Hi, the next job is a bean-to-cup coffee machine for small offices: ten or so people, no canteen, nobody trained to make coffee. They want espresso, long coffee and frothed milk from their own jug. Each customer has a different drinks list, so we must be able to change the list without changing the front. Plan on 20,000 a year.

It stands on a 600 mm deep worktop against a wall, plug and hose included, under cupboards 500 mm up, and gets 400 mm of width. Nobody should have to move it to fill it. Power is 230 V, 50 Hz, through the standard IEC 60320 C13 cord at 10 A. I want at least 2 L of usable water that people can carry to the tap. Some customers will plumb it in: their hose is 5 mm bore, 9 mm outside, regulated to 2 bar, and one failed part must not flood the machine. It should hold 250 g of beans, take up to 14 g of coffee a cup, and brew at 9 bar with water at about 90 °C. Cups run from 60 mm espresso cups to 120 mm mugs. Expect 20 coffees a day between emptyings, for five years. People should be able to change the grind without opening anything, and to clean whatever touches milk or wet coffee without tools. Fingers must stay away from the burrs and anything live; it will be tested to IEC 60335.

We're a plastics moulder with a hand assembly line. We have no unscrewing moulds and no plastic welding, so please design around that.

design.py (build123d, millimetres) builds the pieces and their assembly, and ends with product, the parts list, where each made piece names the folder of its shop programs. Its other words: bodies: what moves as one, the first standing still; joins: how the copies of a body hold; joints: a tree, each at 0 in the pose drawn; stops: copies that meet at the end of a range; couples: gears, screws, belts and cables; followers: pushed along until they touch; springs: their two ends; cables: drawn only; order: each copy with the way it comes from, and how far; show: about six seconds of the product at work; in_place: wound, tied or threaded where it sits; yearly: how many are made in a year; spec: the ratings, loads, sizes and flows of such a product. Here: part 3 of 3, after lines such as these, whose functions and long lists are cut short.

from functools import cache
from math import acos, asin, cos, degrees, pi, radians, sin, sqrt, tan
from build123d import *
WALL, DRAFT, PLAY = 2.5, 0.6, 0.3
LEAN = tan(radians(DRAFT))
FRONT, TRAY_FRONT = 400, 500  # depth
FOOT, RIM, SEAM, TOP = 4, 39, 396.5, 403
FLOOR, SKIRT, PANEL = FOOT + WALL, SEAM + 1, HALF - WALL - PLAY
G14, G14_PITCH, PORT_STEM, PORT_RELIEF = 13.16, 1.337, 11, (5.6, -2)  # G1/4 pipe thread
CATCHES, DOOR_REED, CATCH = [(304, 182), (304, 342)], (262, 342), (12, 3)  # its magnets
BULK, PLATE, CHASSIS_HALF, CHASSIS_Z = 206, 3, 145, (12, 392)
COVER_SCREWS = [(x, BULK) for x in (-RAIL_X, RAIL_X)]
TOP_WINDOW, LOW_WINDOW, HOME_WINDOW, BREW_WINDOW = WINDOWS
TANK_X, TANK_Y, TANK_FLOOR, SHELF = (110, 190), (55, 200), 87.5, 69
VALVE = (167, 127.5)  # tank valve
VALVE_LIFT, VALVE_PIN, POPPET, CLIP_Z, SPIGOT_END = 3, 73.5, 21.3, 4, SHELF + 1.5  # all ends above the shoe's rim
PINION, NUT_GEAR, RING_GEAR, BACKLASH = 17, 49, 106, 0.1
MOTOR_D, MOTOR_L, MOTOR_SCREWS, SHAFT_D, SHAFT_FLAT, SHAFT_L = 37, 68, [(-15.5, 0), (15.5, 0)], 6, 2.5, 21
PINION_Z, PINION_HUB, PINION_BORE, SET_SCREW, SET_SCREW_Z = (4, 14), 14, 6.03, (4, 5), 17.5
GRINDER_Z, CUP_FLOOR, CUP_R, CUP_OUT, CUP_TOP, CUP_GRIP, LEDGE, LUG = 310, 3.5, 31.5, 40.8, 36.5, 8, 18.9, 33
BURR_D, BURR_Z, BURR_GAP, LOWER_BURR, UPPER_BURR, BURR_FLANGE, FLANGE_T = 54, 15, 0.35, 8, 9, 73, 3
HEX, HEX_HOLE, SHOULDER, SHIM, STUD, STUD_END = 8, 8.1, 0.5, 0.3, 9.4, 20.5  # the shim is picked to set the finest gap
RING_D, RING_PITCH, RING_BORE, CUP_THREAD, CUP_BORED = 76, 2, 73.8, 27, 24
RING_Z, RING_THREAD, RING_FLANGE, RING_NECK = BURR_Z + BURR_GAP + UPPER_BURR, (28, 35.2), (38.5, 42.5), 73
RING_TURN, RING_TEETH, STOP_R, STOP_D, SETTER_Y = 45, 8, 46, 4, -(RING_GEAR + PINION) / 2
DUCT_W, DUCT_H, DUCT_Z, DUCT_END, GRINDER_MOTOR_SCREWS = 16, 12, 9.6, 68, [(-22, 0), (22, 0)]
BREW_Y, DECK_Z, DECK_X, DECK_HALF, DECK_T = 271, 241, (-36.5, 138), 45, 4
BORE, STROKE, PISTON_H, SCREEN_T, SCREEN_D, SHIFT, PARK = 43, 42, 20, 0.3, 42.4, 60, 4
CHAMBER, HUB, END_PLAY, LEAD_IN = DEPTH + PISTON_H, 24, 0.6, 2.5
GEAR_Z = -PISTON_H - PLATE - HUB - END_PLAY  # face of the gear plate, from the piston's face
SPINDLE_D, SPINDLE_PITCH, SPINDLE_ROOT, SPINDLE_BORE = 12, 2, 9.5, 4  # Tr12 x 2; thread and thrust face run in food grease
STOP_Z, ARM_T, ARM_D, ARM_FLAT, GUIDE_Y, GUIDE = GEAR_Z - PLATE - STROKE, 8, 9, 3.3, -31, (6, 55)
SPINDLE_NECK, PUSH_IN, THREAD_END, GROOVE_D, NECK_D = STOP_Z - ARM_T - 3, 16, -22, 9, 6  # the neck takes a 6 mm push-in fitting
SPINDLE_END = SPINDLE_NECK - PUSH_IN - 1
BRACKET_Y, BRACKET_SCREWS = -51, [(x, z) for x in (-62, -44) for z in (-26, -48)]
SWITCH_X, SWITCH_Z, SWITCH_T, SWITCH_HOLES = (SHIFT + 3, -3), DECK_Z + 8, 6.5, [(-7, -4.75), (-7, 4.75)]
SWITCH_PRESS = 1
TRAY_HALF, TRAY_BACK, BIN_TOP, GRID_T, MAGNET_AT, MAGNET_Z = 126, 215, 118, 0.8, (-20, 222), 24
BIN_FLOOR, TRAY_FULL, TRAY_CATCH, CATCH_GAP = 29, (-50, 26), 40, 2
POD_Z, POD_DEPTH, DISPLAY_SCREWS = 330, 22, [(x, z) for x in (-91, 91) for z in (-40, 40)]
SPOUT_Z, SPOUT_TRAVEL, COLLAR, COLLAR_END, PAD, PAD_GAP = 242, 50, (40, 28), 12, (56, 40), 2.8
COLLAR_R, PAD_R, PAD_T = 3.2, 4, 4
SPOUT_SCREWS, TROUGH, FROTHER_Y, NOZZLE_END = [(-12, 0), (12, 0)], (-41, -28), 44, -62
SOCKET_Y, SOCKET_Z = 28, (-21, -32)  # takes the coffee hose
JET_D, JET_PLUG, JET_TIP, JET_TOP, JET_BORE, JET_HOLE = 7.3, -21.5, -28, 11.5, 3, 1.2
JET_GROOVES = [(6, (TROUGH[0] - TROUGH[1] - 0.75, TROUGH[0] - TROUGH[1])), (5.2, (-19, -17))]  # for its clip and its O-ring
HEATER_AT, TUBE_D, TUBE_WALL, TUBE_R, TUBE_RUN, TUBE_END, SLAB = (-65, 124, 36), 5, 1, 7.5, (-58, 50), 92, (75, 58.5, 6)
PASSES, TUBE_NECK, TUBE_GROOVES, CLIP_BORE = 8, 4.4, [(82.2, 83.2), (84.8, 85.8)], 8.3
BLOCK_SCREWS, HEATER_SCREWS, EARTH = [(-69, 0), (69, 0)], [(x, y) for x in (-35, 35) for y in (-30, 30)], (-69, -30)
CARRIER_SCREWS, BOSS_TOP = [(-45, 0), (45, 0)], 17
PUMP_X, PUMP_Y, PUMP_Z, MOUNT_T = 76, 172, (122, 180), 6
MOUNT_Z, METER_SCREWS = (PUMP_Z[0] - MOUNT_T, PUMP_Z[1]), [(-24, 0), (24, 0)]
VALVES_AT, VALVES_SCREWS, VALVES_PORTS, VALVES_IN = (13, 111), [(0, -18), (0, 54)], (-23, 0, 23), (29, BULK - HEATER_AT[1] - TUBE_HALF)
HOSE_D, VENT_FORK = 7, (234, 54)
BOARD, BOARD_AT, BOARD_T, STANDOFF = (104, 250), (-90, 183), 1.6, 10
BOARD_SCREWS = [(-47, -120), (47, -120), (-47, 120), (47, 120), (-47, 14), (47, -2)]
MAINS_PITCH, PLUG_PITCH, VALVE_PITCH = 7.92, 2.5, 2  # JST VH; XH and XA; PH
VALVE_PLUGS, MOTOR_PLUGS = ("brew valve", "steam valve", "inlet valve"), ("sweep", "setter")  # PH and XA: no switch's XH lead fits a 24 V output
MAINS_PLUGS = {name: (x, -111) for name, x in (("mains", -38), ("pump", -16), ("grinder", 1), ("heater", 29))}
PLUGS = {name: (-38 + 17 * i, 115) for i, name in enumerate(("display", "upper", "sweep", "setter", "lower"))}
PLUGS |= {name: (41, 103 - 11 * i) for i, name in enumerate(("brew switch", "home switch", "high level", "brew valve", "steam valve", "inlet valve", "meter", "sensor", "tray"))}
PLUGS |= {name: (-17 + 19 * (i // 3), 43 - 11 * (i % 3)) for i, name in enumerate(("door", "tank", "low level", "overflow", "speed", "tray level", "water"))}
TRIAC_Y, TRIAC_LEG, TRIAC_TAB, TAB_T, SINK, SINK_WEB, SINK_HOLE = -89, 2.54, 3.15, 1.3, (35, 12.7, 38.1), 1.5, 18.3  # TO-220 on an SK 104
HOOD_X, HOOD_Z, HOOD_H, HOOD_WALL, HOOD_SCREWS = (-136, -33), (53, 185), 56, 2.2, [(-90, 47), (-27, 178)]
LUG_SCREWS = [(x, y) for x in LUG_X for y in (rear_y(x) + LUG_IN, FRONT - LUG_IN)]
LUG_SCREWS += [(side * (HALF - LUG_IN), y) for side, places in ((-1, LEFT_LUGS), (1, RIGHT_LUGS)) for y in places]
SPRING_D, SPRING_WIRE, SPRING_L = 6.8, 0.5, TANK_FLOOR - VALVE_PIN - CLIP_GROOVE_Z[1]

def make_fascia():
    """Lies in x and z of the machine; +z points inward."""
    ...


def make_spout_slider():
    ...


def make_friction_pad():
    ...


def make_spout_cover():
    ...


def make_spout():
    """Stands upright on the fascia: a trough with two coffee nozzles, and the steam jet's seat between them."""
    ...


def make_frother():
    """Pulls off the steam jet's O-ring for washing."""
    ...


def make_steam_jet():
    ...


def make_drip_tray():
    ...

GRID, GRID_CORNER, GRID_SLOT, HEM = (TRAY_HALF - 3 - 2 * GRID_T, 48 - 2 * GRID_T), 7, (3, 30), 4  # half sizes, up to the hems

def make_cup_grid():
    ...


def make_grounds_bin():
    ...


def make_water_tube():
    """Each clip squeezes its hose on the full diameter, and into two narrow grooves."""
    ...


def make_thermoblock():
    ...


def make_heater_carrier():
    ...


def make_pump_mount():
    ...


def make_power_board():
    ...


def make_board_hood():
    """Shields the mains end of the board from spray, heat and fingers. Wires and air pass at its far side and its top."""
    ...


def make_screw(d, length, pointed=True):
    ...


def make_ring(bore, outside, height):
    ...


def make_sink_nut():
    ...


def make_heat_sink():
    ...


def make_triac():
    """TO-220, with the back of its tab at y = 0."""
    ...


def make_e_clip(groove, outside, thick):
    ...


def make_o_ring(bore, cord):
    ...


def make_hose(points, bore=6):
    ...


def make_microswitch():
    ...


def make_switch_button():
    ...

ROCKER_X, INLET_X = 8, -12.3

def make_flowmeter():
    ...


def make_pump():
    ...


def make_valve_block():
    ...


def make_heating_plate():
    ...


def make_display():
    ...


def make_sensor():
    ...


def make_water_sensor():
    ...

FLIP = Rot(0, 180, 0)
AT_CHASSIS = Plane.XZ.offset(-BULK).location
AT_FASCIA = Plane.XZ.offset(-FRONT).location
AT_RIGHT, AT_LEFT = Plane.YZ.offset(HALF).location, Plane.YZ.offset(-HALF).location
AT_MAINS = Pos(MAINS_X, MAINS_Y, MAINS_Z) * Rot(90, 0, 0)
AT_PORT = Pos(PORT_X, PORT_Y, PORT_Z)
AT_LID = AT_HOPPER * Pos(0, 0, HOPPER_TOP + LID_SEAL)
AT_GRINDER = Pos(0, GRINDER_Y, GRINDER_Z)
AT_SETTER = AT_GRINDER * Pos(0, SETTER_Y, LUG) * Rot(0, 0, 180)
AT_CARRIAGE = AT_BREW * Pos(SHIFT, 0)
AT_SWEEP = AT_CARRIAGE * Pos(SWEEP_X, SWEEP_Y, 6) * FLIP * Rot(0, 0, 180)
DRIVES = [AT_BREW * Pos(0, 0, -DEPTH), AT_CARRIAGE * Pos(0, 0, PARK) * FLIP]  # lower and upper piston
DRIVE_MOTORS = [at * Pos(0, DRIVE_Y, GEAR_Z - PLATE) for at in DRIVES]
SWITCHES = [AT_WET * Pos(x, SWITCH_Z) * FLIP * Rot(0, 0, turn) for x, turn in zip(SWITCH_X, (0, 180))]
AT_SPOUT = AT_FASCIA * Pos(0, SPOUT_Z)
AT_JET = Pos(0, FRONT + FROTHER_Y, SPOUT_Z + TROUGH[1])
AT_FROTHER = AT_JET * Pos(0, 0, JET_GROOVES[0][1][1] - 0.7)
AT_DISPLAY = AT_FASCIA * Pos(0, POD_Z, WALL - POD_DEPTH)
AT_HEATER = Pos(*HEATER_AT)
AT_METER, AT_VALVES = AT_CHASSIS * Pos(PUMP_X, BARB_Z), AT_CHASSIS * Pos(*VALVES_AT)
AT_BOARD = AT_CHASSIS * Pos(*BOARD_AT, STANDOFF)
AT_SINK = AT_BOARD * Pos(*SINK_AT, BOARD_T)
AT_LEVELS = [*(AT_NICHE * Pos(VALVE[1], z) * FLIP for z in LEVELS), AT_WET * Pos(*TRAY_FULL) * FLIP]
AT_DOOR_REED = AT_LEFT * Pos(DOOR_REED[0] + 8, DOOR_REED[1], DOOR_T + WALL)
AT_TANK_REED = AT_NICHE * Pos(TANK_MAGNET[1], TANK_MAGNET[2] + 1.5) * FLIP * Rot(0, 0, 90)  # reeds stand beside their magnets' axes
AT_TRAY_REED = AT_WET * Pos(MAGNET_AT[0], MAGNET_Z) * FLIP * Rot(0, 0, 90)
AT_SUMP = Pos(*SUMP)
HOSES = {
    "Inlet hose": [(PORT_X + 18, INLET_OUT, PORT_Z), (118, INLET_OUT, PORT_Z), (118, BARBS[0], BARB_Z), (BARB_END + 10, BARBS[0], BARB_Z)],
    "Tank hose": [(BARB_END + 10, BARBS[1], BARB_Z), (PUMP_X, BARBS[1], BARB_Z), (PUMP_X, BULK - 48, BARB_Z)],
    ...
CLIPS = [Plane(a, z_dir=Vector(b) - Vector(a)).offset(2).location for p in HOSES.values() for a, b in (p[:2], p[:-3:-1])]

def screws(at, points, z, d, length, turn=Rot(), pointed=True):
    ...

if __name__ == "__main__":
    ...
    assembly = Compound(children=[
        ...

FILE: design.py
        *[s for x, z in BRACKET_SCREWS for s in screws(AT_CHASSIS, [(x, DECK_Z + z)], BULK - BREW_Y - BRACKET_Y - 3.5 - (z + DECK_T) * LEAN, 4.2, 13, FLIP)],  # Brew screw
        *[at * make_microswitch() for at in SWITCHES],  # Microswitch
        *[at * Pos(-pressed, 0) * make_switch_button() for at, pressed in zip(SWITCHES, (SWITCH_PRESS, 0))],  # Switch button
        *[s for at in SWITCHES for s in screws(at, SWITCH_HOLES, SWITCH_T, 2.2, 13)],  # Switch screw

        AT_FASCIA * make_fascia(),  # Fascia-1
        AT_DISPLAY * make_display(),  # Display-1
        *screws(AT_DISPLAY, DISPLAY_SCREWS, 11, 2.9, 9.5),  # Display screw

        AT_SPOUT * make_spout_slider(),  # Spout slider-1
        AT_SPOUT * Pos(0, 0, WALL + PAD_GAP - PAD_T) * make_friction_pad(),  # Friction pad-1
        AT_SPOUT * make_spout_cover(),  # Spout cover-1
        Pos(0, FRONT, SPOUT_Z) * make_spout(),  # Spout-1
        AT_JET * make_steam_jet(),  # Steam jet-1
        AT_FROTHER * make_e_clip(JET_GROOVES[0][0], 12, 0.7),  # Jet clip-1
        AT_JET * Pos(0, 0, sum(JET_GROOVES[1][1]) / 2) * make_o_ring(5, 1.5),  # Jet seal-1
        AT_FROTHER * make_frother(),  # Frother-1
        *screws(AT_SPOUT, SPOUT_SCREWS, WALL - COLLAR_END, 4.2, 16),  # Spout screw
        Pos() * make_drip_tray(),  # Drip tray-1
        Pos(0, TRAY_FRONT - 3 - GRID[1] - 2 * GRID_T, RIM - GRID_T) * make_cup_grid(),  # Cup grid-1
        Pos() * make_grounds_bin(),  # Grounds bin-1
        Pos(*MAGNET_AT, MAGNET_Z - 1.5) * make_ring(0, 6, 3),  # Tray magnet-1
        *[Pos(TRAY_CATCH, TRAY_BACK - PLAY + y, MAGNET_Z) * Rot(90, 0, 0) * make_ring(0, *CATCH) for y in (0, CATCH_GAP + CATCH[1])],  # Catch magnet

        AT_HEATER * make_thermoblock(),  # Thermoblock-1
        AT_HEATER * make_water_tube(),  # Water tube-1
        AT_HEATER * Pos(0, 0, SLAB[2]) * make_heating_plate(),  # Heating plate-1
        *screws(AT_HEATER, HEATER_SCREWS, SLAB[2] + 2, 4, 8, pointed=False),  # Heater screw
        AT_HEATER * Pos(*EARTH, SLAB[2]) * make_ring(4.3, 8, 1),  # Earth tag-1
        AT_HEATER * Pos(*EARTH, SLAB[2] + 1) * make_ring(4.3, 8, 1),  # Earth washer-1
        *screws(AT_HEATER, [EARTH], SLAB[2] + 2, 4, 8, pointed=False),  # Earth screw
        Pos(*HEATER_AT[:2], BOSS_TOP) * make_heater_carrier(),  # Heater carrier-1
        *screws(Pos(*HEATER_AT[:2]), CARRIER_SCREWS, BOSS_TOP + PLATE, 3.5, 13),  # Carrier screw

        *screws(AT_HEATER, BLOCK_SCREWS, SLAB[2], 4.2, 16),  # Block screw
        AT_METER * make_flowmeter(),  # Flowmeter-1
        *screws(AT_METER, METER_SCREWS, 3, 3.5, 13),  # Meter screw
        Pos(PUMP_X, PUMP_Y) * make_pump(),  # Pump-1
        *[Pos(PUMP_X, PUMP_Y, z) * make_pump_mount() for z in MOUNT_Z],  # Pump mount
        AT_VALVES * make_valve_block(),  # Valve block-1
        *screws(AT_VALVES, VALVES_SCREWS, 3, 3.5, 13),  # Valve screw
        Pos() * make_hose(HOSES["Inlet hose"]),  # Inlet hose-1
        Pos() * make_hose(HOSES["Tank hose"]),  # Tank hose-1
        Pos() * make_hose(HOSES["Suction hose"]),  # Suction hose-1
        Pos() * make_hose(HOSES["Pressure hose"], TUBE_D),  # Pressure hose-1
        Pos() * make_hose(HOSES["Hot hose"], TUBE_D),  # Hot hose-1
        *[at * make_ring(CLIP_BORE, 10, 6) for at in CLIPS],  # Hose clip
        AT_BOARD * make_power_board(),  # Power board-1
        *screws(AT_BOARD, BOARD_SCREWS, BOARD_T, 2.9, 9.5),  # Board screw
        AT_SINK * make_heat_sink(),  # Heat sink-1
        AT_SINK * Pos(0, SINK_WEB / 2) * make_triac(),  # Heater triac-1
        AT_SINK * Pos(0, SINK_WEB / 2 + TAB_T, SINK_HOLE) * Rot(-90, 0, 0) * make_screw(3, 8, False),  # Sink screw-1
        AT_SINK * Pos(0, -SINK_WEB / 2, SINK_HOLE) * Rot(90, 0, 0) * make_sink_nut(),  # Sink nut-1
        AT_CHASSIS * make_board_hood(),  # Board hood-1
        *screws(AT_CHASSIS, HOOD_SCREWS, WALL, 3.5, 13),  # Hood screw
        *[at * make_sensor() for at in AT_LEVELS],  # Level sensor
        AT_DOOR_REED * make_sensor(),  # Door sensor-1
        AT_TANK_REED * make_sensor(),  # Tank sensor-1
        AT_TRAY_REED * make_sensor(),  # Tray sensor-1
        AT_SUMP * make_water_sensor(),  # Water sensor-1
    ])


# ---------------------------------------------------------------- product
def made(name, material, finish, **more):
    return {name: {"folder": name.lower().replace(" ", "_"), "material": material, "finish": finish, **more}}


def bought(name, what, finish=None, material=None, grams=None, **more):
    given = {"finish": finish, "material": material, "grams": grams, **more}
    return {name: {"bought": what, **{k: v for k, v in given.items() if v}}}


def thread(male, d, pitch, z, at=(0, 0)):
    return {"male": male, "d": d, "pitch": pitch, "from": [*at, z[0]], "to": [*at, z[1]]}


def copies(name, first, last=None):
    return [f"{name}-{i}" for i in (range(first, last + 1) if last else range(1, first + 1))]


def spot(at, *point):
    return [round(v, 3) for v in (at * Pos(*point)).position]


def put(names, way, travel=60, **more):
    return {"put": [names] if isinstance(names, str) else names, "from": way, "travel": travel, **more}


def group(name, first, *steps):
    return {"group": name, "steps": [{"put": [first] if isinstance(first, str) else first}, *steps]}


def joint(name, kind, at, limits=None, on="frame", axis=(0, 0, 1), **more):
    return {"name": name, "type": kind, "on": on, "moves": name, "at": at, "axis": list(axis), **({"range": limits} if limits else {}), **more}


UP, DOWN, AHEAD, BEHIND, RIGHT, LEFT = [0, 0, 1], [0, 0, -1], [0, 1, 0], [0, -1, 0], [1, 0, 0], [-1, 0, 0]
CASE, GLOSS, BLACK, STEEL, IVORY = "#2d2d33 plastic", "#212124 plastic", "black plastic", "stainless steel", "#e8e2cf plastic"
SCREWS = {"TAPPING 4.2x16": "Chassis, Panel, Cover, Support, Grinder, Plate, Spout, Block", "TAPPING 4.2x13": "Brew", "TAPPING 2.9x9.5": "Display, Board",
          "TAPPING 3.5x13": "Inlet, Hopper, Coupling, Funnel, Carrier, Meter, Valve, Hood", "TAPPING 2.2x13": "Switch",
          "ISO7045 M4x8": "Heater, Earth", "ISO7045 M3x8 with locking patch": "Motor, Guide, Sink", "ISO4026 M4x5 with locking patch": "Pinion",
          "ISO10642 M4x10 with locking patch": "Grinder motor"}
MOTOR_THREADS = [thread(False, 3, 0.5, (0, -7), at) for at in MOTOR_SCREWS]
FAST, SLOW = "gearmotor 37 mm with Hall encoder, 24 V DC 15 W, 500 rpm", "gearmotor 37 mm, 24 V DC 2 W, 30 rpm"
MILL, MAINS, SWITCH = "gearmotor 60 mm with thermal cut-out and Hall speed sensor, 230 V 150 W, 700 rpm, class II", "IEC 60320 C14 inlet with two-pole rocker switch, 250 V 10 A", "sealed microswitch 20 x 10, 24 V, trips at 0.6 of 3 mm travel"

PIECES = [
    made("Base", "ABS V0", GLOSS), made("Rear panel", "ABS V0", CASE), made("Left panel", "ABS V0", CASE), made("Right panel", "ABS V0", CASE),
    made("Top cover", "ABS V0", CASE), made("Fascia", "ABS V0", GLOSS), made("Chassis", "PA6-GF30 V0", BLACK),
    made("Service door", "ABS V0", CASE), made("Cup rail", "stainless steel 304", STEEL),
    made("Port fitting", "acetal (POM)", "#d42a30 plastic", threads=[thread(True, G14, G14_PITCH, (PORT_RELIEF[1], -PORT_STEM))]),
    made("Hopper", "SAN", "clear"), made("Finger guard", "PP", BLACK), made("Hopper lid", "ABS", "chrome"),
    made("Lid seal", "silicone", "dark grey rubber"), made("Lid grip", "ABS", GLOSS, set=True),
    made("Tank", "SAN", "clear"), made("Tank shoe", "ABS", GLOSS), made("Tank handle", "ABS", GLOSS), made("Tank lid", "ABS", GLOSS), made("Tank support", "ABS", CASE),
    made("Coupling", "acetal (POM)", IVORY), made("Coupling cap", "acetal (POM)", BLACK), made("Poppet", "stainless steel 316", STEEL), made("Valve spring", "stainless steel 304", STEEL),
    made("Grinder body", "PA6-GF30", BLACK, threads=[thread(False, RING_D, RING_PITCH, (CUP_THREAD, CUP_TOP))]),
    made("Adjusting ring", "acetal (POM)", IVORY, threads=[thread(True, RING_D, RING_PITCH, (RING_THREAD[0] - 1, RING_THREAD[1]))]),
    made("Impeller", "PA6-GF30", IVORY), made("Lower burr", "stainless steel 420", STEEL), made("Upper burr", "stainless steel 420", STEEL),
    made("Pinion", "stainless steel 303", STEEL,
         threads=[{"male": False, "d": SET_SCREW[0], "pitch": 0.7, "from": [0, -PINION_HUB / 2, SET_SCREW_Z], "to": [0, -PINION_BORE / 2, SET_SCREW_Z]}]),
    made("Brew body", "PPS-GF40", "#3a3632 plastic"), made("Carriage", "PA6-GF30", "grey plastic"),
    made("Powder funnel", "PP", BLACK), made("Piston", "PPS-GF40", "#3a3632 plastic"), made("Screen", "stainless steel 304", STEEL),
    made("Spindle", "stainless steel 316", STEEL, threads=[thread(True, SPINDLE_D, SPINDLE_PITCH, (THREAD_END, STOP_Z))]),
    made("Nut gear", "acetal (POM)", IVORY, threads=[thread(False, SPINDLE_D, SPINDLE_PITCH, (0, HUB))]),
    made("Gear plate", "stainless steel 420", STEEL), made("Guide arm", "PA6-GF30", BLACK),
    made("Spout slider", "PA6", BLACK), made("Friction pad", "felt", "black felt"), made("Spout cover", "ABS", "chrome"),
    made("Spout", "PP", BLACK), made("Frother", "PP", BLACK), made("Steam jet", "stainless steel 316", STEEL),
    made("Drip tray", "ABS", GLOSS), made("Cup grid", "stainless steel 304", STEEL), made("Grounds bin", "PP", GLOSS),
    made("Thermoblock", "aluminium A380", "aluminium", threads=[thread(False, 4, 0.7, (0, SLAB[2]), at) for at in (*HEATER_SCREWS, EARTH)]),
    made("Water tube", "stainless steel 316", STEEL), made("Heater carrier", "PPS-GF40", "#3a3632 plastic"),
    made("Pump mount", "rubber EPDM", "black rubber"), made("Power board", "FR4", "black"), made("Board hood", "PA6-GF30 V0", BLACK),
    *(bought(f"{name} screw", what, STEEL, "stainless steel 304") for what, names in SCREWS.items() for name in names.split(", ")),
    bought("Foot", "FOOT 20x4"), bought("Support foot", "FOOT 12x4"), bought("Tray magnet", "MAGNET 6x3"), bought("Tank magnet", "MAGNET 6x3"),
    *(bought(f"{name} magnet", "MAGNET 12x3") for name in ("Door", "Panel", "Catch")),
    bought("Screen screw", "countersunk tapping screw ISO 7050, 2.2 x 6.5", STEEL, "stainless steel 304", 0.2, threads=[thread(True, 2.2, -0.8, (-0.8, -6.5))]),
    bought("Guide rod", "round spacer 6 x 55, tapped M3", STEEL, "stainless steel 303", 12, threads=[thread(False, 3, 0.5, (0, -8))]),
    bought("Shaft seal", "shaft seal 16 x 22 x 3", "black rubber", "rubber NBR", 1),
    bought("Heater triac", "triac BTA16-600BW, TO-220 with insulated tab, on thermal paste", BLACK, "copper", 2), bought("Sink nut", "ISO4032 M3", STEEL, "stainless steel 304"),
    bought("Heat sink", "heat sink SK 104, 38.1 high, 11 K/W, with solder pins", "black paint", "aluminium 6063-T6", 16),
    bought("Burr nut", "ISO7040 M8", STEEL, "stainless steel 304"), bought("Burr shim", "shim ring DIN 988, 10 x 16 x 0.3", STEEL, "stainless spring steel 301", 0.3),
    bought("Stop pin", "slotted spring pin ISO 8752, 4 x 10", STEEL, "stainless spring steel 301", 0.6),
    bought("Grommet", "grommet for an 18 hole in a 3 wall, bore 13", "black rubber", "rubber EPDM", 1.5),
    *(bought(f"{name} clip", f"DIN6799 {d}", STEEL, "stainless spring steel 301") for name, d in (("Stop", 7), ("Poppet", 3.2), ("Jet", 6))),
    *(bought(name, f"ORING {size}", "red rubber", "silicone") for name, size in
      (("Port seal", "7x2"), ("Poppet seal", "8x2, 40 Shore"), ("Coupling seal", "15x3"), ("Burr cushion", "63x3, 40 Shore"), ("Piston seal", "38x3"),
       ("Spindle seal", "6x1.5"), ("Jet seal", "5x1.5"), ("Throat seal", "36x2, 40 Shore"))),
    bought("Mains module", MAINS, BLACK, "PA6 V0", 25), bought("Rocker", MAINS, BLACK, "PA6 V0", 2),
    bought("Grinder motor", MILL, "zinc steel", "steel", 950, threads=[thread(False, 4, 0.7, (0, -10), at) for at in GRINDER_MOTOR_SCREWS]),
    bought("Grinder shaft", MILL, STEEL, "stainless steel 420", 20, threads=[thread(True, 8, 1.25, (STUD, STUD_END))]),
    bought("Piston motor", FAST, "zinc steel", "steel", 220, threads=MOTOR_THREADS), bought("Piston motor shaft", FAST, STEEL, "steel", 5),
    bought("Slow motor", SLOW, "zinc steel", "steel", 200, threads=MOTOR_THREADS), bought("Slow motor shaft", SLOW, STEEL, "steel", 5),
    bought("Microswitch", SWITCH, BLACK, "PBT-GF30", 2), bought("Switch button", SWITCH, "red plastic", "acetal (POM)", 0.1),
    bought("Elbow", "elbow, 6 mm push-in to 4 mm hose barb, 20 bar, 150 C", "grey plastic", "PPSU", 4),
    bought("Crema valve", "elbow with a check valve that opens at 4 bar, 6 mm push-in to 4 mm hose barb, 20 bar, 150 C", "grey plastic", "PPSU", 5),
    bought("Inlet valve", "solenoid valve 24 V DC 5 W, normally closed, two seats in series, G1/4 inlet with strainer, check valve and 1 L/min limiter", BLACK, "PP", 90,
           threads=[{"male": False, "d": G14, "pitch": G14_PITCH, "from": [0, 0, 0], "to": [0, PORT_STEM + 1.6, 0]}]),
    bought("Flowmeter", "turbine flowmeter, 5 V pulse output", IVORY, "PP", 25),
    bought("Pump", "vibration pump 230 V 48 W 15 bar with relief valve set to 10 bar and thermal cut-out, class II", "#b5402a plastic", "PA6-GF30 V0", 420),
    bought("Valve block", "solenoid valve block 24 V DC 8 W, 20 bar: 3/2 brew valve and 2/2 steam valve", BLACK, "PPS-GF40", 260),
    bought("Heating plate", "heating plate 230 V 1400 W with NTC sensor, thermostat and thermal fuse", STEEL, "stainless steel 430", 130),
    bought("Earth tag", "ring terminal M4", "brass", "brass C260"), bought("Earth washer", "toothed lock washer DIN 6798 A4.3", STEEL, "stainless spring steel 301", 0.2),
    bought("Display", "touch display module 7 inch, 5 V 2 W, serial", "#10141c plastic", "glass", 240),
    bought("Level sensor", "capacitive level sensor 5 V, three-wire, output high when dry", BLACK, "ABS", 3),
    bought("Water sensor", "potted water sensor 12 x 7 x 4, 5 V, two contacts 1 mm above its foot", BLACK, "ABS", 1),
    *(bought(name, "reed sensor 5 V", BLACK, "ABS", 2) for name in ("Tank sensor", "Tray sensor", "Door sensor")),
    *(bought(name, "braided silicone hose 4.5 x 9" if name in ("Pressure hose", "Hot hose") else "silicone hose 6 x 9", "#d9d9d0 rubber", "silicone", flexible=True) for name in HOSES),
    bought("Hose clip", "ear hose clip 9.5, closed to 8.3", STEEL, "stainless steel 304", 1),
]
ELBOWS = {1: "Elbow-1", 2: "Crema valve-1"}


def drive(n):
    """The copies of piston n that move, that turn, and that stand with its gear plate."""
    return {
        "piston": [ELBOWS[n], *(f"{name}-{n}" for name in ("Piston", "Spindle", "Piston seal", "Spindle seal", "Screen", "Guide arm", "Stop clip"))] + copies("Screen screw", 2 * n - 1, 2 * n),
        "motor": [f"Piston motor shaft-{n}", f"Pinion-{n}", f"Pinion screw-{n}"],
        "plate": [f"Gear plate-{n}", f"Piston motor-{n}", f"Guide rod-{n}", f"Guide screw-{n}", *copies("Plate screw", 4 * n - 3, 4 * n), *copies("Motor screw", 2 * n - 1, 2 * n)],
    }


def drive_steps(n, out, back):
    """Piston n goes in from the side named out; its gear and plate from the back."""
    return [
        put(f"Nut gear-{n}", back),
        group(f"motor {n}", [f"Piston motor-{n}", f"Piston motor shaft-{n}"], put(f"Gear plate-{n}", out),
              put(copies("Motor screw", 2 * n - 1, 2 * n), out), put(f"Pinion-{n}", out), put(f"Pinion screw-{n}", BEHIND, 10),
              put(f"Guide rod-{n}", back), put(f"Guide screw-{n}", out)),
        put(f"@motor {n}", back), put(copies("Plate screw", 4 * n - 3, 4 * n), back),
        group(f"piston {n}", f"Spindle-{n}", put(f"Piston-{n}", out), put(f"Piston seal-{n}", out), put(f"Spindle seal-{n}", out), put(f"Screen-{n}", out), put(copies("Screen screw", 2 * n - 1, 2 * n), out)),
        put(f"@piston {n}", out, 190), put(f"Guide arm-{n}", back), put(f"Stop clip-{n}", LEFT if n == 1 else RIGHT, 20), put(ELBOWS[n], back, 25),
    ]


def cable(d, colour, points, bodies=()):
    """A smooth run through the points; bodies names what carries the last of them."""
    points = [Vector(p) for p in points]
    ways = [(b - a).normalized() for a, b in zip(points, points[1:])]
    tangents = [ways[0], *((a + b).normalized() for a, b in zip(ways[1:], ways[:-2])), ways[-1], ways[-1]]
    tangents[1] = ways[0]
    on = ["frame"] * (len(points) - len(bodies)) + list(bodies)
    return {"d": d, "finish": f"{colour} rubber", "through": [[b, [round(v, 2) for v in p], [round(v, 2) for v in t]] for b, p, t in zip(on, points, tangents)]}


def wires(plug, via, at, ends, way, body="frame"):
    """One wire from each pin of a plug on the board to its terminal, which it meets along way."""
    mains = plug in MAINS_PLUGS
    (x, y), pitch, d = (MAINS_PLUGS[plug], MAINS_PITCH, 2.6) if mains else (PLUGS[plug], VALVE_PITCH if plug in VALVE_PLUGS else PLUG_PITCH, 1.3)
    runs = []
    for i, (end, colour) in enumerate(zip(ends, ("brown", "blue") if mains else ("red", "black", "yellow", "white", "green"))):
        pin = [spot(AT_BOARD, x + i * pitch, y, z) for z in (BOARD_T, 24 if mains else 15)]
        beside = [Vector(p) + Vector(1, 0, 1) * 0.75 * d * (i - (len(ends) - 1) / 2) for p in via]
        tip = Vector(spot(at, *end))
        runs.append(cable(d, colour, [*pin, *beside, tip - Vector(way) * 5, tip], [body] * 2))
    return runs


def through(window, side=0):
    return [(window[0] + side, BULK + y, window[1] - side) for y in (-5, 8)]


def round_hood(y, z):
    return [(HOOD_X[0] + 3, y, z), (HOOD_X[0] - 6, BULK - HOOD_H, z), (HOOD_X[0] + 6, BULK - HOOD_H - 9, z)]


MOTOR_TABS, SWITCH_TABS = [(x, 0, -MOTOR_L - 4) for x in (-12, 12)], [(-14, y, SWITCH_T / 2) for y in (-8, 8)]
ELBOW_MOUTHS = [[spot(at, x, 0, SPINDLE_END - 4) for x in (24, 16)] for at in DRIVES]
PORTS = [[spot(AT_VALVES, x, 0, z) for z in (-12, -20)] for x in VALVES_PORTS]
ENCODER_TABS, LEVEL_TABS, REED_TABS = [(x, -10, -MOTOR_L) for x in (-3, 0, 3)], [(x, 0, 4) for x in (-3, 0, 3)], [(x, 0, 4) for x in (-2, 2)]
CABLES = [
    *wires("mains", [*round_hood(166, 70)[1:], (20, 62, 85)], AT_MAINS, [(ROCKER_X, y, -27) for y in (6, -6)], BEHIND),
    cable(2.6, "#9ac43c", [*(spot(AT_MAINS, INLET_X, 0, z) for z in (-27, -35)), (10, 62, 72), (-110, 78, 72), *(spot(AT_HEATER, EARTH[0], EARTH[1] - 3.9, z) for z in (18, SLAB[2] + 1))]),

    *wires("heater", [(-80, 160, 64), *round_hood(160, 64), (-70, 138, 80)], AT_HEATER, [(x, 8, SLAB[2] + 14) for x in (4, 16)], DOWN),
    *wires("sensor", [(-42, 146, 204), (-40, 135, 130), (-70, 105, 95)], AT_HEATER, [(x, -8, SLAB[2] + 14) for x in (-12, -8)], DOWN),
    *wires("pump", [*round_hood(163, 76), (-90, 134, 95), (40, 118, 145)], Pos(PUMP_X, PUMP_Y), [(x, -31, sum(PUMP_Z) / 2) for x in (-8, 8)], AHEAD),
    *wires("grinder", [*round_hood(157, 82), (-76, 141, 115), (-20, 142, 162)], AT_GRINDER, [(x, 0, -126) for x in (-12, 12)], UP),
    *wires("speed", [(-66, 150, 208), (-34, 138, 180)], AT_GRINDER, [(x, -16, -120) for x in (-3, 0, 3)], UP),
    *wires("setter", [(-70, 150, 285), (-35, 105, 255)], AT_SETTER, MOTOR_TABS, UP),
    *wires("display", [(-124, 184, 362), *through(TOP_WINDOW, -2.7), (-110, 320, 370), (-60, 385, 335)], AT_DISPLAY, [(-60 + 3 * i, 0, 11) for i in range(4)], AHEAD),
    *wires("upper", [(-116, 184, 362), *through(TOP_WINDOW, -0.9), (-60, 290, 386), (20, 310, 386)], DRIVE_MOTORS[1], MOTOR_TABS + ENCODER_TABS, DOWN, "carriage"),
    *wires("sweep", [(-108, 184, 362), *through(TOP_WINDOW, 0.9), (-60, 300, 378), (70, 336, 378)], AT_SWEEP, MOTOR_TABS, DOWN, "carriage"),
    *wires("door", [(-112, 166, 300), (-106, 182, 356), *through(TOP_WINDOW, 2.7), (-124, 250, 352)], AT_DOOR_REED, REED_TABS, LEFT),
    *wires("lower", [(-46, 166, 280), (-32, 184, 215), (-27.5, 190, 160), (-27.5, 190, 90), *through(LOW_WINDOW, 2), (-5, 284, 54)], DRIVE_MOTORS[0], MOTOR_TABS + ENCODER_TABS, UP),
    *wires("tray", [(-30, 178, 192), (-27.5, 182, 90), *through(LOW_WINDOW)], AT_TRAY_REED, [(12, y, 2) for y in (-2, 2)], DOWN),
    *wires("tray level", [(-50, 170, 208), (-29, 174, 190), (-27.5, 176, 90), *through(LOW_WINDOW, -2)], AT_LEVELS[3], [(x, 5, 2) for x in (-3, 0, 3)], DOWN),
    *wires("brew valve", [(-41, 168, 225), (-30, 170, 196), (-25, 165, 168)], AT_VALVES, [(x, 30, 34) for x in (-22, -14)], AHEAD),
    *wires("steam valve", [(-44, 164, 215), (-30, 166, 194), (-25, 160, 164), (10, 156, 148)], AT_VALVES, [(x, 30, 34) for x in (14, 22)], AHEAD),
    *wires("inlet valve", [(-48, 156, 205), (-42, 70, 110)], AT_PORT, [(x, 38, 40) for x in (-4, 4)], DOWN),
    *wires("water", [(-64, 156, 212), (-62, 70, 115), (-60, 14, 75)], AT_SUMP, [(0, y, 4) for y in (-2, 2)], DOWN),
    *wires("meter", [(-46, 144, 208), (-28, 140, 110), (56, 160, 85)], AT_METER, [(0, 17, z) for z in (8, 11, 14)], DOWN),
    *wires("tank", [(-80, 142, 212), (0, 112, 190), (90, 120, 140)], AT_TANK_REED, REED_TABS, RIGHT),
    *wires("low level", [(-80, 142, 202), (0, 116, 198), (90, 126, 150)], AT_LEVELS[0], LEVEL_TABS, RIGHT),
    *wires("high level", [(-36, 184, 266), (0, 197, 272), (66, 186, 286), (90, 130, 280)], AT_LEVELS[1], LEVEL_TABS, RIGHT),
    *wires("overflow", [(-66, 148, 236), (0, 120, 250), (70, 120, 262), (88, 122, 330)], AT_LEVELS[2], LEVEL_TABS, RIGHT),
    *wires("home switch", [(-36, 186, 270), (0, 195, 262), (78, 192, 260), *through(HOME_WINDOW)], SWITCHES[0], SWITCH_TABS, LEFT),
    *wires("brew switch", [(-38, 180, 276), (-31, 190, 262), *through(BREW_WINDOW)], SWITCHES[1], SWITCH_TABS, RIGHT),
    cable(HOSE_D, "white", [*PORTS[0], (-19, 243, 94), (-4, 254, 60), (34, 255, 60), (44, 267, 70), *ELBOW_MOUTHS[0]], ["lower piston"] * 2),  # brew water

    cable(HOSE_D, "white", [*PORTS[1], *((VALVES_AT[0], VENT_FORK[0], z) for z in (85, 62, RIM + 5))]),  # the vent ends open over the tray
    cable(HOSE_D, "white", [*PORTS[2], (80, 265, 135), (70, 345, 205), *((0, FRONT + y, SPOUT_Z + 4) for y in (-14, 20)),
                            *((0, FRONT + FROTHER_Y, SPOUT_Z + TROUGH[1] + z) for z in (JET_TOP + 8, JET_TOP))], ["spout"] * 4),  # steam
    cable(HOSE_D, "white", [*ELBOW_MOUTHS[1][::-1], (10, 285, 367), (-12, 333, 305), (-70, 338, 254), (-52, 337, 220), (-6, 364, 235),  # coffee; its loop feeds spout and carriage
                            *((0, FRONT + y, SPOUT_Z - 4) for y in (-14, 11)), *((0, FRONT + SOCKET_Y, SPOUT_Z + z) for z in SOCKET_Z)],
          ["upper piston"] * 3 + ["carriage"] + ["frame"] * 2 + ["spout"] * 5),
]

PER_MM = 360 / SPINDLE_PITCH * NUT_GEAR / PINION  # degrees of a piston motor
TAMP = 14  # the upper piston's way into the chamber
SWEEP = degrees(SHIFT / (PINION / 2))
SETTING = RING_TURN * RING_GEAR / PINION
GAP_RANGE = RING_TURN / 360 * RING_PITCH

product = {
    "name": "Bean-to-cup office coffee machine",
    "yearly": 20000,
    "pieces": {name: piece for entry in PIECES for name, piece in entry.items()},
    "bodies": {
        "frame": ["Base-1"],
        "rocker": ["Rocker-1"],
        "hopper lid": ["Hopper lid-1", "Lid seal-1", "Lid grip-1"],
        "service door": ["Service door-1", *copies("Door magnet", 3)],
        "tank": ["Tank-1", "Tank shoe-1", "Tank handle-1", "Tank magnet-1", "Valve spring-1"],
        "tank lid": ["Tank lid-1"],
        "poppet": ["Poppet-1", "Poppet seal-1", "Poppet clip-1"],
        "tray": ["Drip tray-1", "Cup grid-1", "Grounds bin-1", "Tray magnet-1", "Catch magnet-2"],
        "spout": ["Spout slider-1", "Friction pad-1", "Spout cover-1", "Spout-1", "Steam jet-1", "Jet clip-1", "Jet seal-1", *copies("Spout screw", 2)],
        "frother": ["Frother-1"],
        "grinder": ["Grinder shaft-1", "Burr shim-1", "Impeller-1", "Lower burr-1", "Burr nut-1"],
        "upper burr": ["Upper burr-1"],
        "adjusting ring": ["Adjusting ring-1"],
        "adjusting motor": ["Slow motor shaft-2", "Pinion-4", "Pinion screw-4"],
        "carriage": ["Carriage-1", "Powder funnel-1", "Funnel screw-1", "Slow motor-1", *copies("Motor screw", 5, 6), *drive(2)["plate"]],
        "carriage motor": ["Slow motor shaft-1", "Pinion-3", "Pinion screw-3"],
        "lower piston": drive(1)["piston"], "lower gear": ["Nut gear-1"], "lower motor": drive(1)["motor"],
        "upper piston": drive(2)["piston"], "upper gear": ["Nut gear-2"], "upper motor": drive(2)["motor"],
        "home switch": ["Switch button-1"], "brew switch": ["Switch button-2"],
    },
    "joins": [
        ["Cup rail-1", "Top cover-1", "glue"], ["Mains module-1", "Rear panel-1", "snap"], *[[ring, "Chassis-1", "snap"] for ring in copies("Grommet", 4)],
        *[[foot, "Base-1", "glue"] for foot in copies("Foot", 4)], *[[foot, "Tank support-1", "glue"] for foot in copies("Support foot", 2)],
        ["Lid grip-1", "Hopper lid-1", "stake"], ["Tank shoe-1", "Tank-1", "glue"], ["Tank handle-1", "Tank-1", "glue"], ["Tank magnet-1", "Tank shoe-1", "glue"],
        *[[magnet, "Service door-1", "glue"] for magnet in copies("Door magnet", 3)], *[[part, "Left panel-1", "glue"] for part in (*copies("Panel magnet", 2), "Door sensor-1")],
        ["Water sensor-1", "Base-1", "glue"], ["Catch magnet-1", "Chassis-1", "glue"], ["Catch magnet-2", "Drip tray-1", "glue"], *[[part, "Power board-1", "solder"] for part in ("Heat sink-1", "Heater triac-1")],
        ["Stop pin-1", "Grinder body-1", "press"], ["Shaft seal-1", "Grinder body-1", "press"], ["Friction pad-1", "Spout slider-1", "glue"],
        ["Cup grid-1", "Drip tray-1", "rests"], ["Grounds bin-1", "Drip tray-1", "rests"], ["Tray magnet-1", "Drip tray-1", "glue"],
        *[[part, "Right panel-1", "glue"] for part in (*copies("Level sensor", 3), "Tank sensor-1")], *[[part, "Chassis-1", "glue"] for part in ("Level sensor-4", "Tray sensor-1")],
        ["Lid seal-1", "Hopper lid-1", "press"], ["Poppet seal-1", "Poppet-1", "press"],  # stretched on
        *[[f"Spindle seal-{n}", f"Piston-{n}", "press"] for n in (1, 2)],
        ["Thermoblock-1", "Water tube-1", "overmould"],  # die cast round the tube
        *[[f"Piston-{n}", f"Spindle-{n}", "overmould"] for n in (1, 2)],
        *[[ELBOWS[n], f"Spindle-{n}", "press"] for n in (1, 2)],  # the elbow's O-ring seals, and its collet locks in the groove
        *[j for n in (1, 2) for j in ([f"Pump mount-{n}", "Chassis-1", "snap"], [f"Pump mount-{n}", "Pump-1", "press"])],
        *[j for i, (hose, ends) in enumerate(zip(HOSES, (("Inlet valve", "Coupling"), ("Coupling", "Flowmeter"), ("Flowmeter", "Pump"), ("Pump", "Water tube"), ("Water tube", "Valve block"))))
          for k, end in enumerate(ends) for j in ([f"{hose}-1", f"{end}-1", "press"], [f"Hose clip-{2 * i + k + 1}", f"{hose}-1", "crimp"])],
    ],
    "joints": [
        joint("rocker", "hinge", spot(AT_MAINS, ROCKER_X, 0, 2), [0, 20], holds_by=["Rocker-1", "Mains module-1"]),
        joint("hopper lid", "slide", spot(AT_LID, 0, 0, 0), [0, 60], loose=True),
        joint("service door", "slide", spot(AT_LEFT, *CATCHES[1], 0), [0, 40], axis=LEFT, loose=True),
        joint("tank", "slide", [*VALVE, SHELF], [0, 350], comes_out=True, lifts_off=True),
        joint("tank lid", "slide", [*VALVE, TOP], [0, 40], "tank", loose=True),
        joint("poppet", "slide", [*VALVE, TANK_FLOOR], [-VALVE_LIFT, 0], "tank"),
        joint("tray", "slide", [0, FRONT, FLOOR], [0, 200], axis=AHEAD, comes_out=True),
        joint("spout", "slide", [0, FRONT, SPOUT_Z], [-SPOUT_TRAVEL, 0], holds_by=["Friction pad-1", "Fascia-1"]),
        joint("frother", "slide", spot(AT_FROTHER, 0, 0, 0), [0, 20], "spout", DOWN, comes_out=True, holds_by=["Jet seal-1", "Frother-1"]),
        joint("grinder", "hinge", spot(AT_GRINDER, 0, 0, 0)),
        joint("adjusting motor", "hinge", spot(AT_SETTER, 0, 0, 0), [-SETTING, SETTING]),
        joint("adjusting ring", "screw", spot(AT_GRINDER, 0, 0, CUP_TOP), [-RING_TURN, RING_TURN], pitch=RING_PITCH),
        joint("upper burr", "slide", spot(AT_GRINDER, 0, 0, RING_Z), [-GAP_RANGE, GAP_RANGE]),
        joint("carriage", "slide", spot(AT_CARRIAGE, 0, 0, 0), [0, SHIFT], axis=LEFT),
        joint("carriage motor", "hinge", spot(AT_SWEEP, 0, 0, 0), [0, SWEEP], "carriage"),
        joint("lower motor", "hinge", spot(DRIVE_MOTORS[0], 0, 0, 0), [0, STROKE * PER_MM]),
        joint("lower gear", "hinge", spot(DRIVES[0], 0, 0, GEAR_Z)),
        joint("lower piston", "slide", spot(DRIVES[0], 0, 0, 0), [0, STROKE]),
        joint("upper motor", "hinge", spot(DRIVE_MOTORS[1], 0, 0, 0), [0, STROKE * PER_MM], "carriage", DOWN, after={"carriage motor": SWEEP}),
        joint("upper gear", "hinge", spot(DRIVES[1], 0, 0, GEAR_Z), None, "carriage", DOWN),
        joint("upper piston", "slide", spot(DRIVES[1], 0, 0, 0), [0, STROKE], "carriage", DOWN),
        joint("home switch", "slide", spot(SWITCHES[0], 0, 0, SWITCH_T / 2), [0, SWITCH_PRESS], axis=LEFT),
        joint("brew switch", "slide", spot(SWITCHES[1], 0, 0, SWITCH_T / 2), [-SWITCH_PRESS, 0], axis=RIGHT),
    ],
    "couples": [
        {"follows": "adjusting ring", "drive": "adjusting motor", "ratio": -PINION / RING_GEAR, "between": ["Adjusting ring-1", "Pinion-4"]},
        {"follows": "carriage", "drive": "carriage motor", "ratio": SHIFT / SWEEP, "between": ["Brew body-1", "Pinion-3"]},
        *[c for n, name in ((1, "lower"), (2, "upper")) for c in (
            {"follows": f"{name} gear", "drive": f"{name} motor", "ratio": -PINION / NUT_GEAR, "between": [f"Nut gear-{n}", f"Pinion-{n}"]},
            {"follows": f"{name} piston", "drive": f"{name} gear", "ratio": -SPINDLE_PITCH / 360, "between": [f"Spindle-{n}", f"Nut gear-{n}"]})],
    ],
    "followers": [
        {"joint": "poppet", "between": ["Poppet-1", "Coupling-1"], "toward": -1},
        {"joint": "upper burr", "between": ["Upper burr-1", "Adjusting ring-1"], "toward": 1},
        {"joint": "home switch", "between": ["Switch button-1", "Carriage-1"], "toward": 1},
        {"joint": "brew switch", "between": ["Switch button-2", "Carriage-1"], "toward": 1},
    ],
    "stops": [
        {"joint": "spout", "at": 0, "between": ["Spout slider-1", "Fascia-1"]},
        {"joint": "spout", "at": -SPOUT_TRAVEL, "between": ["Spout slider-1", "Fascia-1"]},
        {"joint": "frother", "at": 0, "between": ["Frother-1", "Jet clip-1"]},
        {"joint": "tray", "at": 0, "between": ["Drip tray-1", "Base-1"]},
        {"joint": "carriage", "at": 0, "between": ["Carriage-1", "Chassis-1"]},
        {"joint": "carriage", "at": SHIFT, "between": ["Carriage-1", "Brew body-1"]},
        *[{"joint": "adjusting motor", "at": end, "between": ["Adjusting ring-1", "Stop pin-1"]} for end in (-SETTING, SETTING)],
        *[s for n, name, floor in ((1, "lower", "Brew body-1"), (2, "upper", "Carriage-1")) for s in (
            {"joint": f"{name} piston", "at": 0, "between": [f"Piston-{n}", floor]},
            {"joint": f"{name} piston", "at": STROKE, "between": [f"Guide arm-{n}", f"Gear plate-{n}"]})],
    ],
    "springs": [{"copy": "Valve spring-1", "from": ["poppet", [*VALVE, TANK_FLOOR - SPRING_L]], "to": ["tank", [*VALVE, TANK_FLOOR]]},
                {"copy": "Burr cushion-1", "from": ["frame", spot(AT_GRINDER, 0, 0, LEDGE)], "to": ["upper burr", spot(AT_GRINDER, 0, 0, RING_Z - FLANGE_T)]}],  # a squeezed O-ring
    "cables": CABLES,
    "spec": {
        "size": [340, 530, 435], "volts": 230, "watts": 1650, "hot": {"Heating plate-1": 150, "Thermoblock-1": 135, "Heater triac-1": 100},
        "loads": [{"in": "Water tube-1", "bar": 10}, {"in": "Brew body-1", "bar": 10}, {"on": "Cup grid-1", "newtons": 15, "way": DOWN},
                  {"on": "Cup rail-1", "newtons": 50, "way": UP}, {"on": "Spout cover-1", "newtons": 20, "way": AHEAD}],
        "work": [{"drive": "lower motor", "by": "motor", "out": "lower piston", "travel": STROKE, "newtons": 150, "rated": 290},
                 {"drive": "carriage motor", "by": "motor", "out": "carriage", "travel": SHIFT, "newtons": 20, "rated": 640},
                 {"drive": "spout", "by": "finger", "out": "spout", "travel": SPOUT_TRAVEL, "newtons": 3}],
        "flows": [{"of": "water", "bar": 0.03, "in": [VALVE[0] - 20, VALVE[1], TANK_FLOOR + 20], "out": [PUMP_X, PUMP_Y, PUMP_Z[0]], "open": {"tank": 0}, "bore": 1.2},
                  {"of": "water", "bar": 10, "in": [PUMP_X, PUMP_Y, PUMP_Z[1]], "out": spot(AT_VALVES, VALVES_PORTS[0], 0, VALVES_IN[1]), "bore": 2.5},
                  {"of": "coffee", "bar": 10, "in": spot(DRIVES[0], 0, 0, SPINDLE_NECK), "out": spot(DRIVES[1], SHIFT, 0, SPINDLE_NECK + TAMP),
                   "open": {"carriage motor": SWEEP, "upper motor": TAMP * PER_MM}}],
    },
    "order": [
        {"put": ["Base-1"]}, put(copies("Foot", 4), DOWN), put("Water sensor-1", UP),
        put("Inlet valve-1", AHEAD, 8, path=[[0, 8, 0], [0, 0, 60]]), put(copies("Inlet screw", 2), UP),
        put("Port seal-1", BEHIND), put("Port fitting-1", BEHIND),
        group("support", "Tank support-1", put("Coupling-1", DOWN, 15, path=[[0, 0, -15], [-60, 0, 0]]), put("Coupling seal-1", UP), put("Coupling cap-1", UP),
              put(copies("Coupling screw", 2), UP), put(copies("Support foot", 2), DOWN)),
        put("@support", RIGHT), put(copies("Support screw", 2), LEFT, 30),
        put("Heater carrier-1", UP), put(copies("Carrier screw", 2), UP),
        group("heater", "Water tube-1", put("Thermoblock-1", UP),  # block and pistons come from their dies on their inserts
              put("Heating plate-1", UP), put(copies("Heater screw", 4), UP), put("Earth tag-1", UP), put("Earth washer-1", UP), put("Earth screw-1", UP)),
        put("@heater", UP), put(copies("Block screw", 2), UP),
        group("grinder", ["Grinder motor-1", "Grinder shaft-1"], put("Grinder body-1", UP), put(copies("Grinder motor screw", 2), UP),
              put("Shaft seal-1", UP), put("Burr shim-1", UP), put("Impeller-1", UP), put("Lower burr-1", UP), put("Burr nut-1", UP), put("Burr cushion-1", UP), put("Upper burr-1", UP),
              put("Adjusting ring-1", UP), put("Stop pin-1", UP),
              put(["Slow motor-2", "Slow motor shaft-2"], DOWN), put(copies("Motor screw", 7, 8), UP), put("Pinion-4", UP), put("Pinion screw-4", AHEAD, 10)),
        group("brew unit", "Brew body-1", *drive_steps(1, UP, DOWN),
              group("carriage", "Carriage-1", *drive_steps(2, DOWN, UP), put("Powder funnel-1", UP, 80), put("Funnel screw-1", UP)),
              put("@carriage", RIGHT, 180), put(["Slow motor-1", "Slow motor shaft-1"], UP),
              put(copies("Motor screw", 5, 6), DOWN), put("Pinion-3", DOWN), put("Pinion screw-3", AHEAD, 10)),
        group("chassis", "Chassis-1", put(copies("Grommet", 4), BEHIND), *[put([f"Microswitch-{n}", f"Switch button-{n}"], AHEAD) for n in (1, 2)],
              put(copies("Switch screw", 4), AHEAD), put(["Tray sensor-1", "Level sensor-4", "Catch magnet-1"], AHEAD),
              put("@brew unit", AHEAD), put(copies("Brew screw", 4), AHEAD, 120),
              group("triac", "Heat sink-1", put("Heater triac-1", UP), put("Sink screw-1", UP), put("Sink nut-1", DOWN)),
              group("board", "Power board-1", put("@triac", BEHIND)), put("@board", BEHIND), put(copies("Board screw", len(BOARD_SCREWS)), BEHIND),
              put("Board hood-1", BEHIND, 70), put(copies("Hood screw", 2), BEHIND, 70),
              put("@grinder", BEHIND), put(copies("Grinder screw", 4), BEHIND),
              put("Valve block-1", BEHIND), put(copies("Valve screw", 2), BEHIND),
              group("pump", "Pump-1", put("Pump mount-1", DOWN), put("Pump mount-2", UP), put("Suction hose-1", DOWN), put("Flowmeter-1", DOWN)),
              put("@pump", BEHIND), put(copies("Meter screw", 2), BEHIND)),
        put("@chassis", UP, 100), put(copies("Chassis screw", 3), DOWN),
        *[{"put": [f"{hose}-1"], "in_place": "threaded"} for hose in HOSES if hose != "Suction hose"],  # bent into place and pushed on
        {"put": copies("Hose clip", len(CLIPS)), "in_place": "threaded"},  # each rides on its hose until it is crimped
        group("rear", "Rear panel-1", put(["Mains module-1", "Rocker-1"], BEHIND)), put("@rear", UP, 380),
        group("left", "Left panel-1", put([*copies("Panel magnet", 2), "Door sensor-1"], RIGHT)), put("@left", UP, 380),
        group("right", "Right panel-1", put([*copies("Level sensor", 3), "Tank sensor-1"], LEFT)), put("@right", UP, 380),
        group("front", "Fascia-1", put("Display-1", BEHIND), put(copies("Display screw", 4), BEHIND),
              group("slider", "Spout slider-1", put("Friction pad-1", AHEAD)), put("@slider", BEHIND),
              group("spout", "Spout-1", put("Steam jet-1", UP), put("Jet clip-1", LEFT, 7, path=[[-7, 0, 0], [0, 30, 0]]), put("Jet seal-1", DOWN)),
              put("@spout", AHEAD), put("Spout cover-1", AHEAD), put(copies("Spout screw", 2), BEHIND)),
        put("@front", UP, 380), put(copies("Panel screw", len(LUG_SCREWS)), DOWN),
        group("cover", "Top cover-1", put("Cup rail-1", UP)), put("@cover", UP), put(copies("Cover screw", len(COVER_SCREWS + LUG_SCREWS)), UP),

        group("door", "Service door-1", put(copies("Door magnet", 3), RIGHT)), put("@door", LEFT), put("Frother-1", DOWN, 20),
        put("Throat seal-1", UP), put("Hopper-1", UP), put("Finger guard-1", UP, 80), put(copies("Hopper screw", 2), UP, 80),
        group("lid", "Hopper lid-1", put("Lid seal-1", DOWN), put("Lid grip-1", UP)), put("@lid", UP),
        group("tank", "Tank-1", group("poppet", "Poppet-1", put("Poppet seal-1", DOWN)), put("@poppet", UP, 350), put("Valve spring-1", DOWN),
              put("Poppet clip-1", LEFT, 20), put("Tank shoe-1", DOWN), put("Tank magnet-1", DOWN), put("Tank handle-1", UP), put("Tank lid-1", UP)),
        put("@tank", UP, 360),
        group("tray", "Drip tray-1", put(["Tray magnet-1", "Catch magnet-2"], DOWN), put("Cup grid-1", UP), put("Grounds bin-1", UP)), put("@tray", AHEAD, 220),
    ],
    "show": [
        {"move": {"rocker": 20, "hopper lid": 50}, "seconds": 0.6},
        {"move": {"hopper lid": 0, "spout": -SPOUT_TRAVEL}, "seconds": 0.5},
        {"move": {"grinder": 1440}, "seconds": 0.6, "steady": True},
        {"move": {"carriage motor": SWEEP}, "seconds": 0.6},
        {"move": {"upper motor": TAMP * PER_MM}, "seconds": 0.4},
        {"move": {"lower motor": 16 * PER_MM}, "seconds": 0.4},
        {"move": {"upper motor": 0}, "seconds": 0.5},
        {"move": {"carriage motor": 0}, "seconds": 0.5},
        {"move": {"lower motor": STROKE * PER_MM}, "seconds": 0.6},
        {"move": {"carriage motor": SWEEP, "spout": 0}, "seconds": 0.6},
        {"move": {"tray": 150, "tank": 120, "service door": 40, "frother": 20}, "seconds": 1},
    ],
}
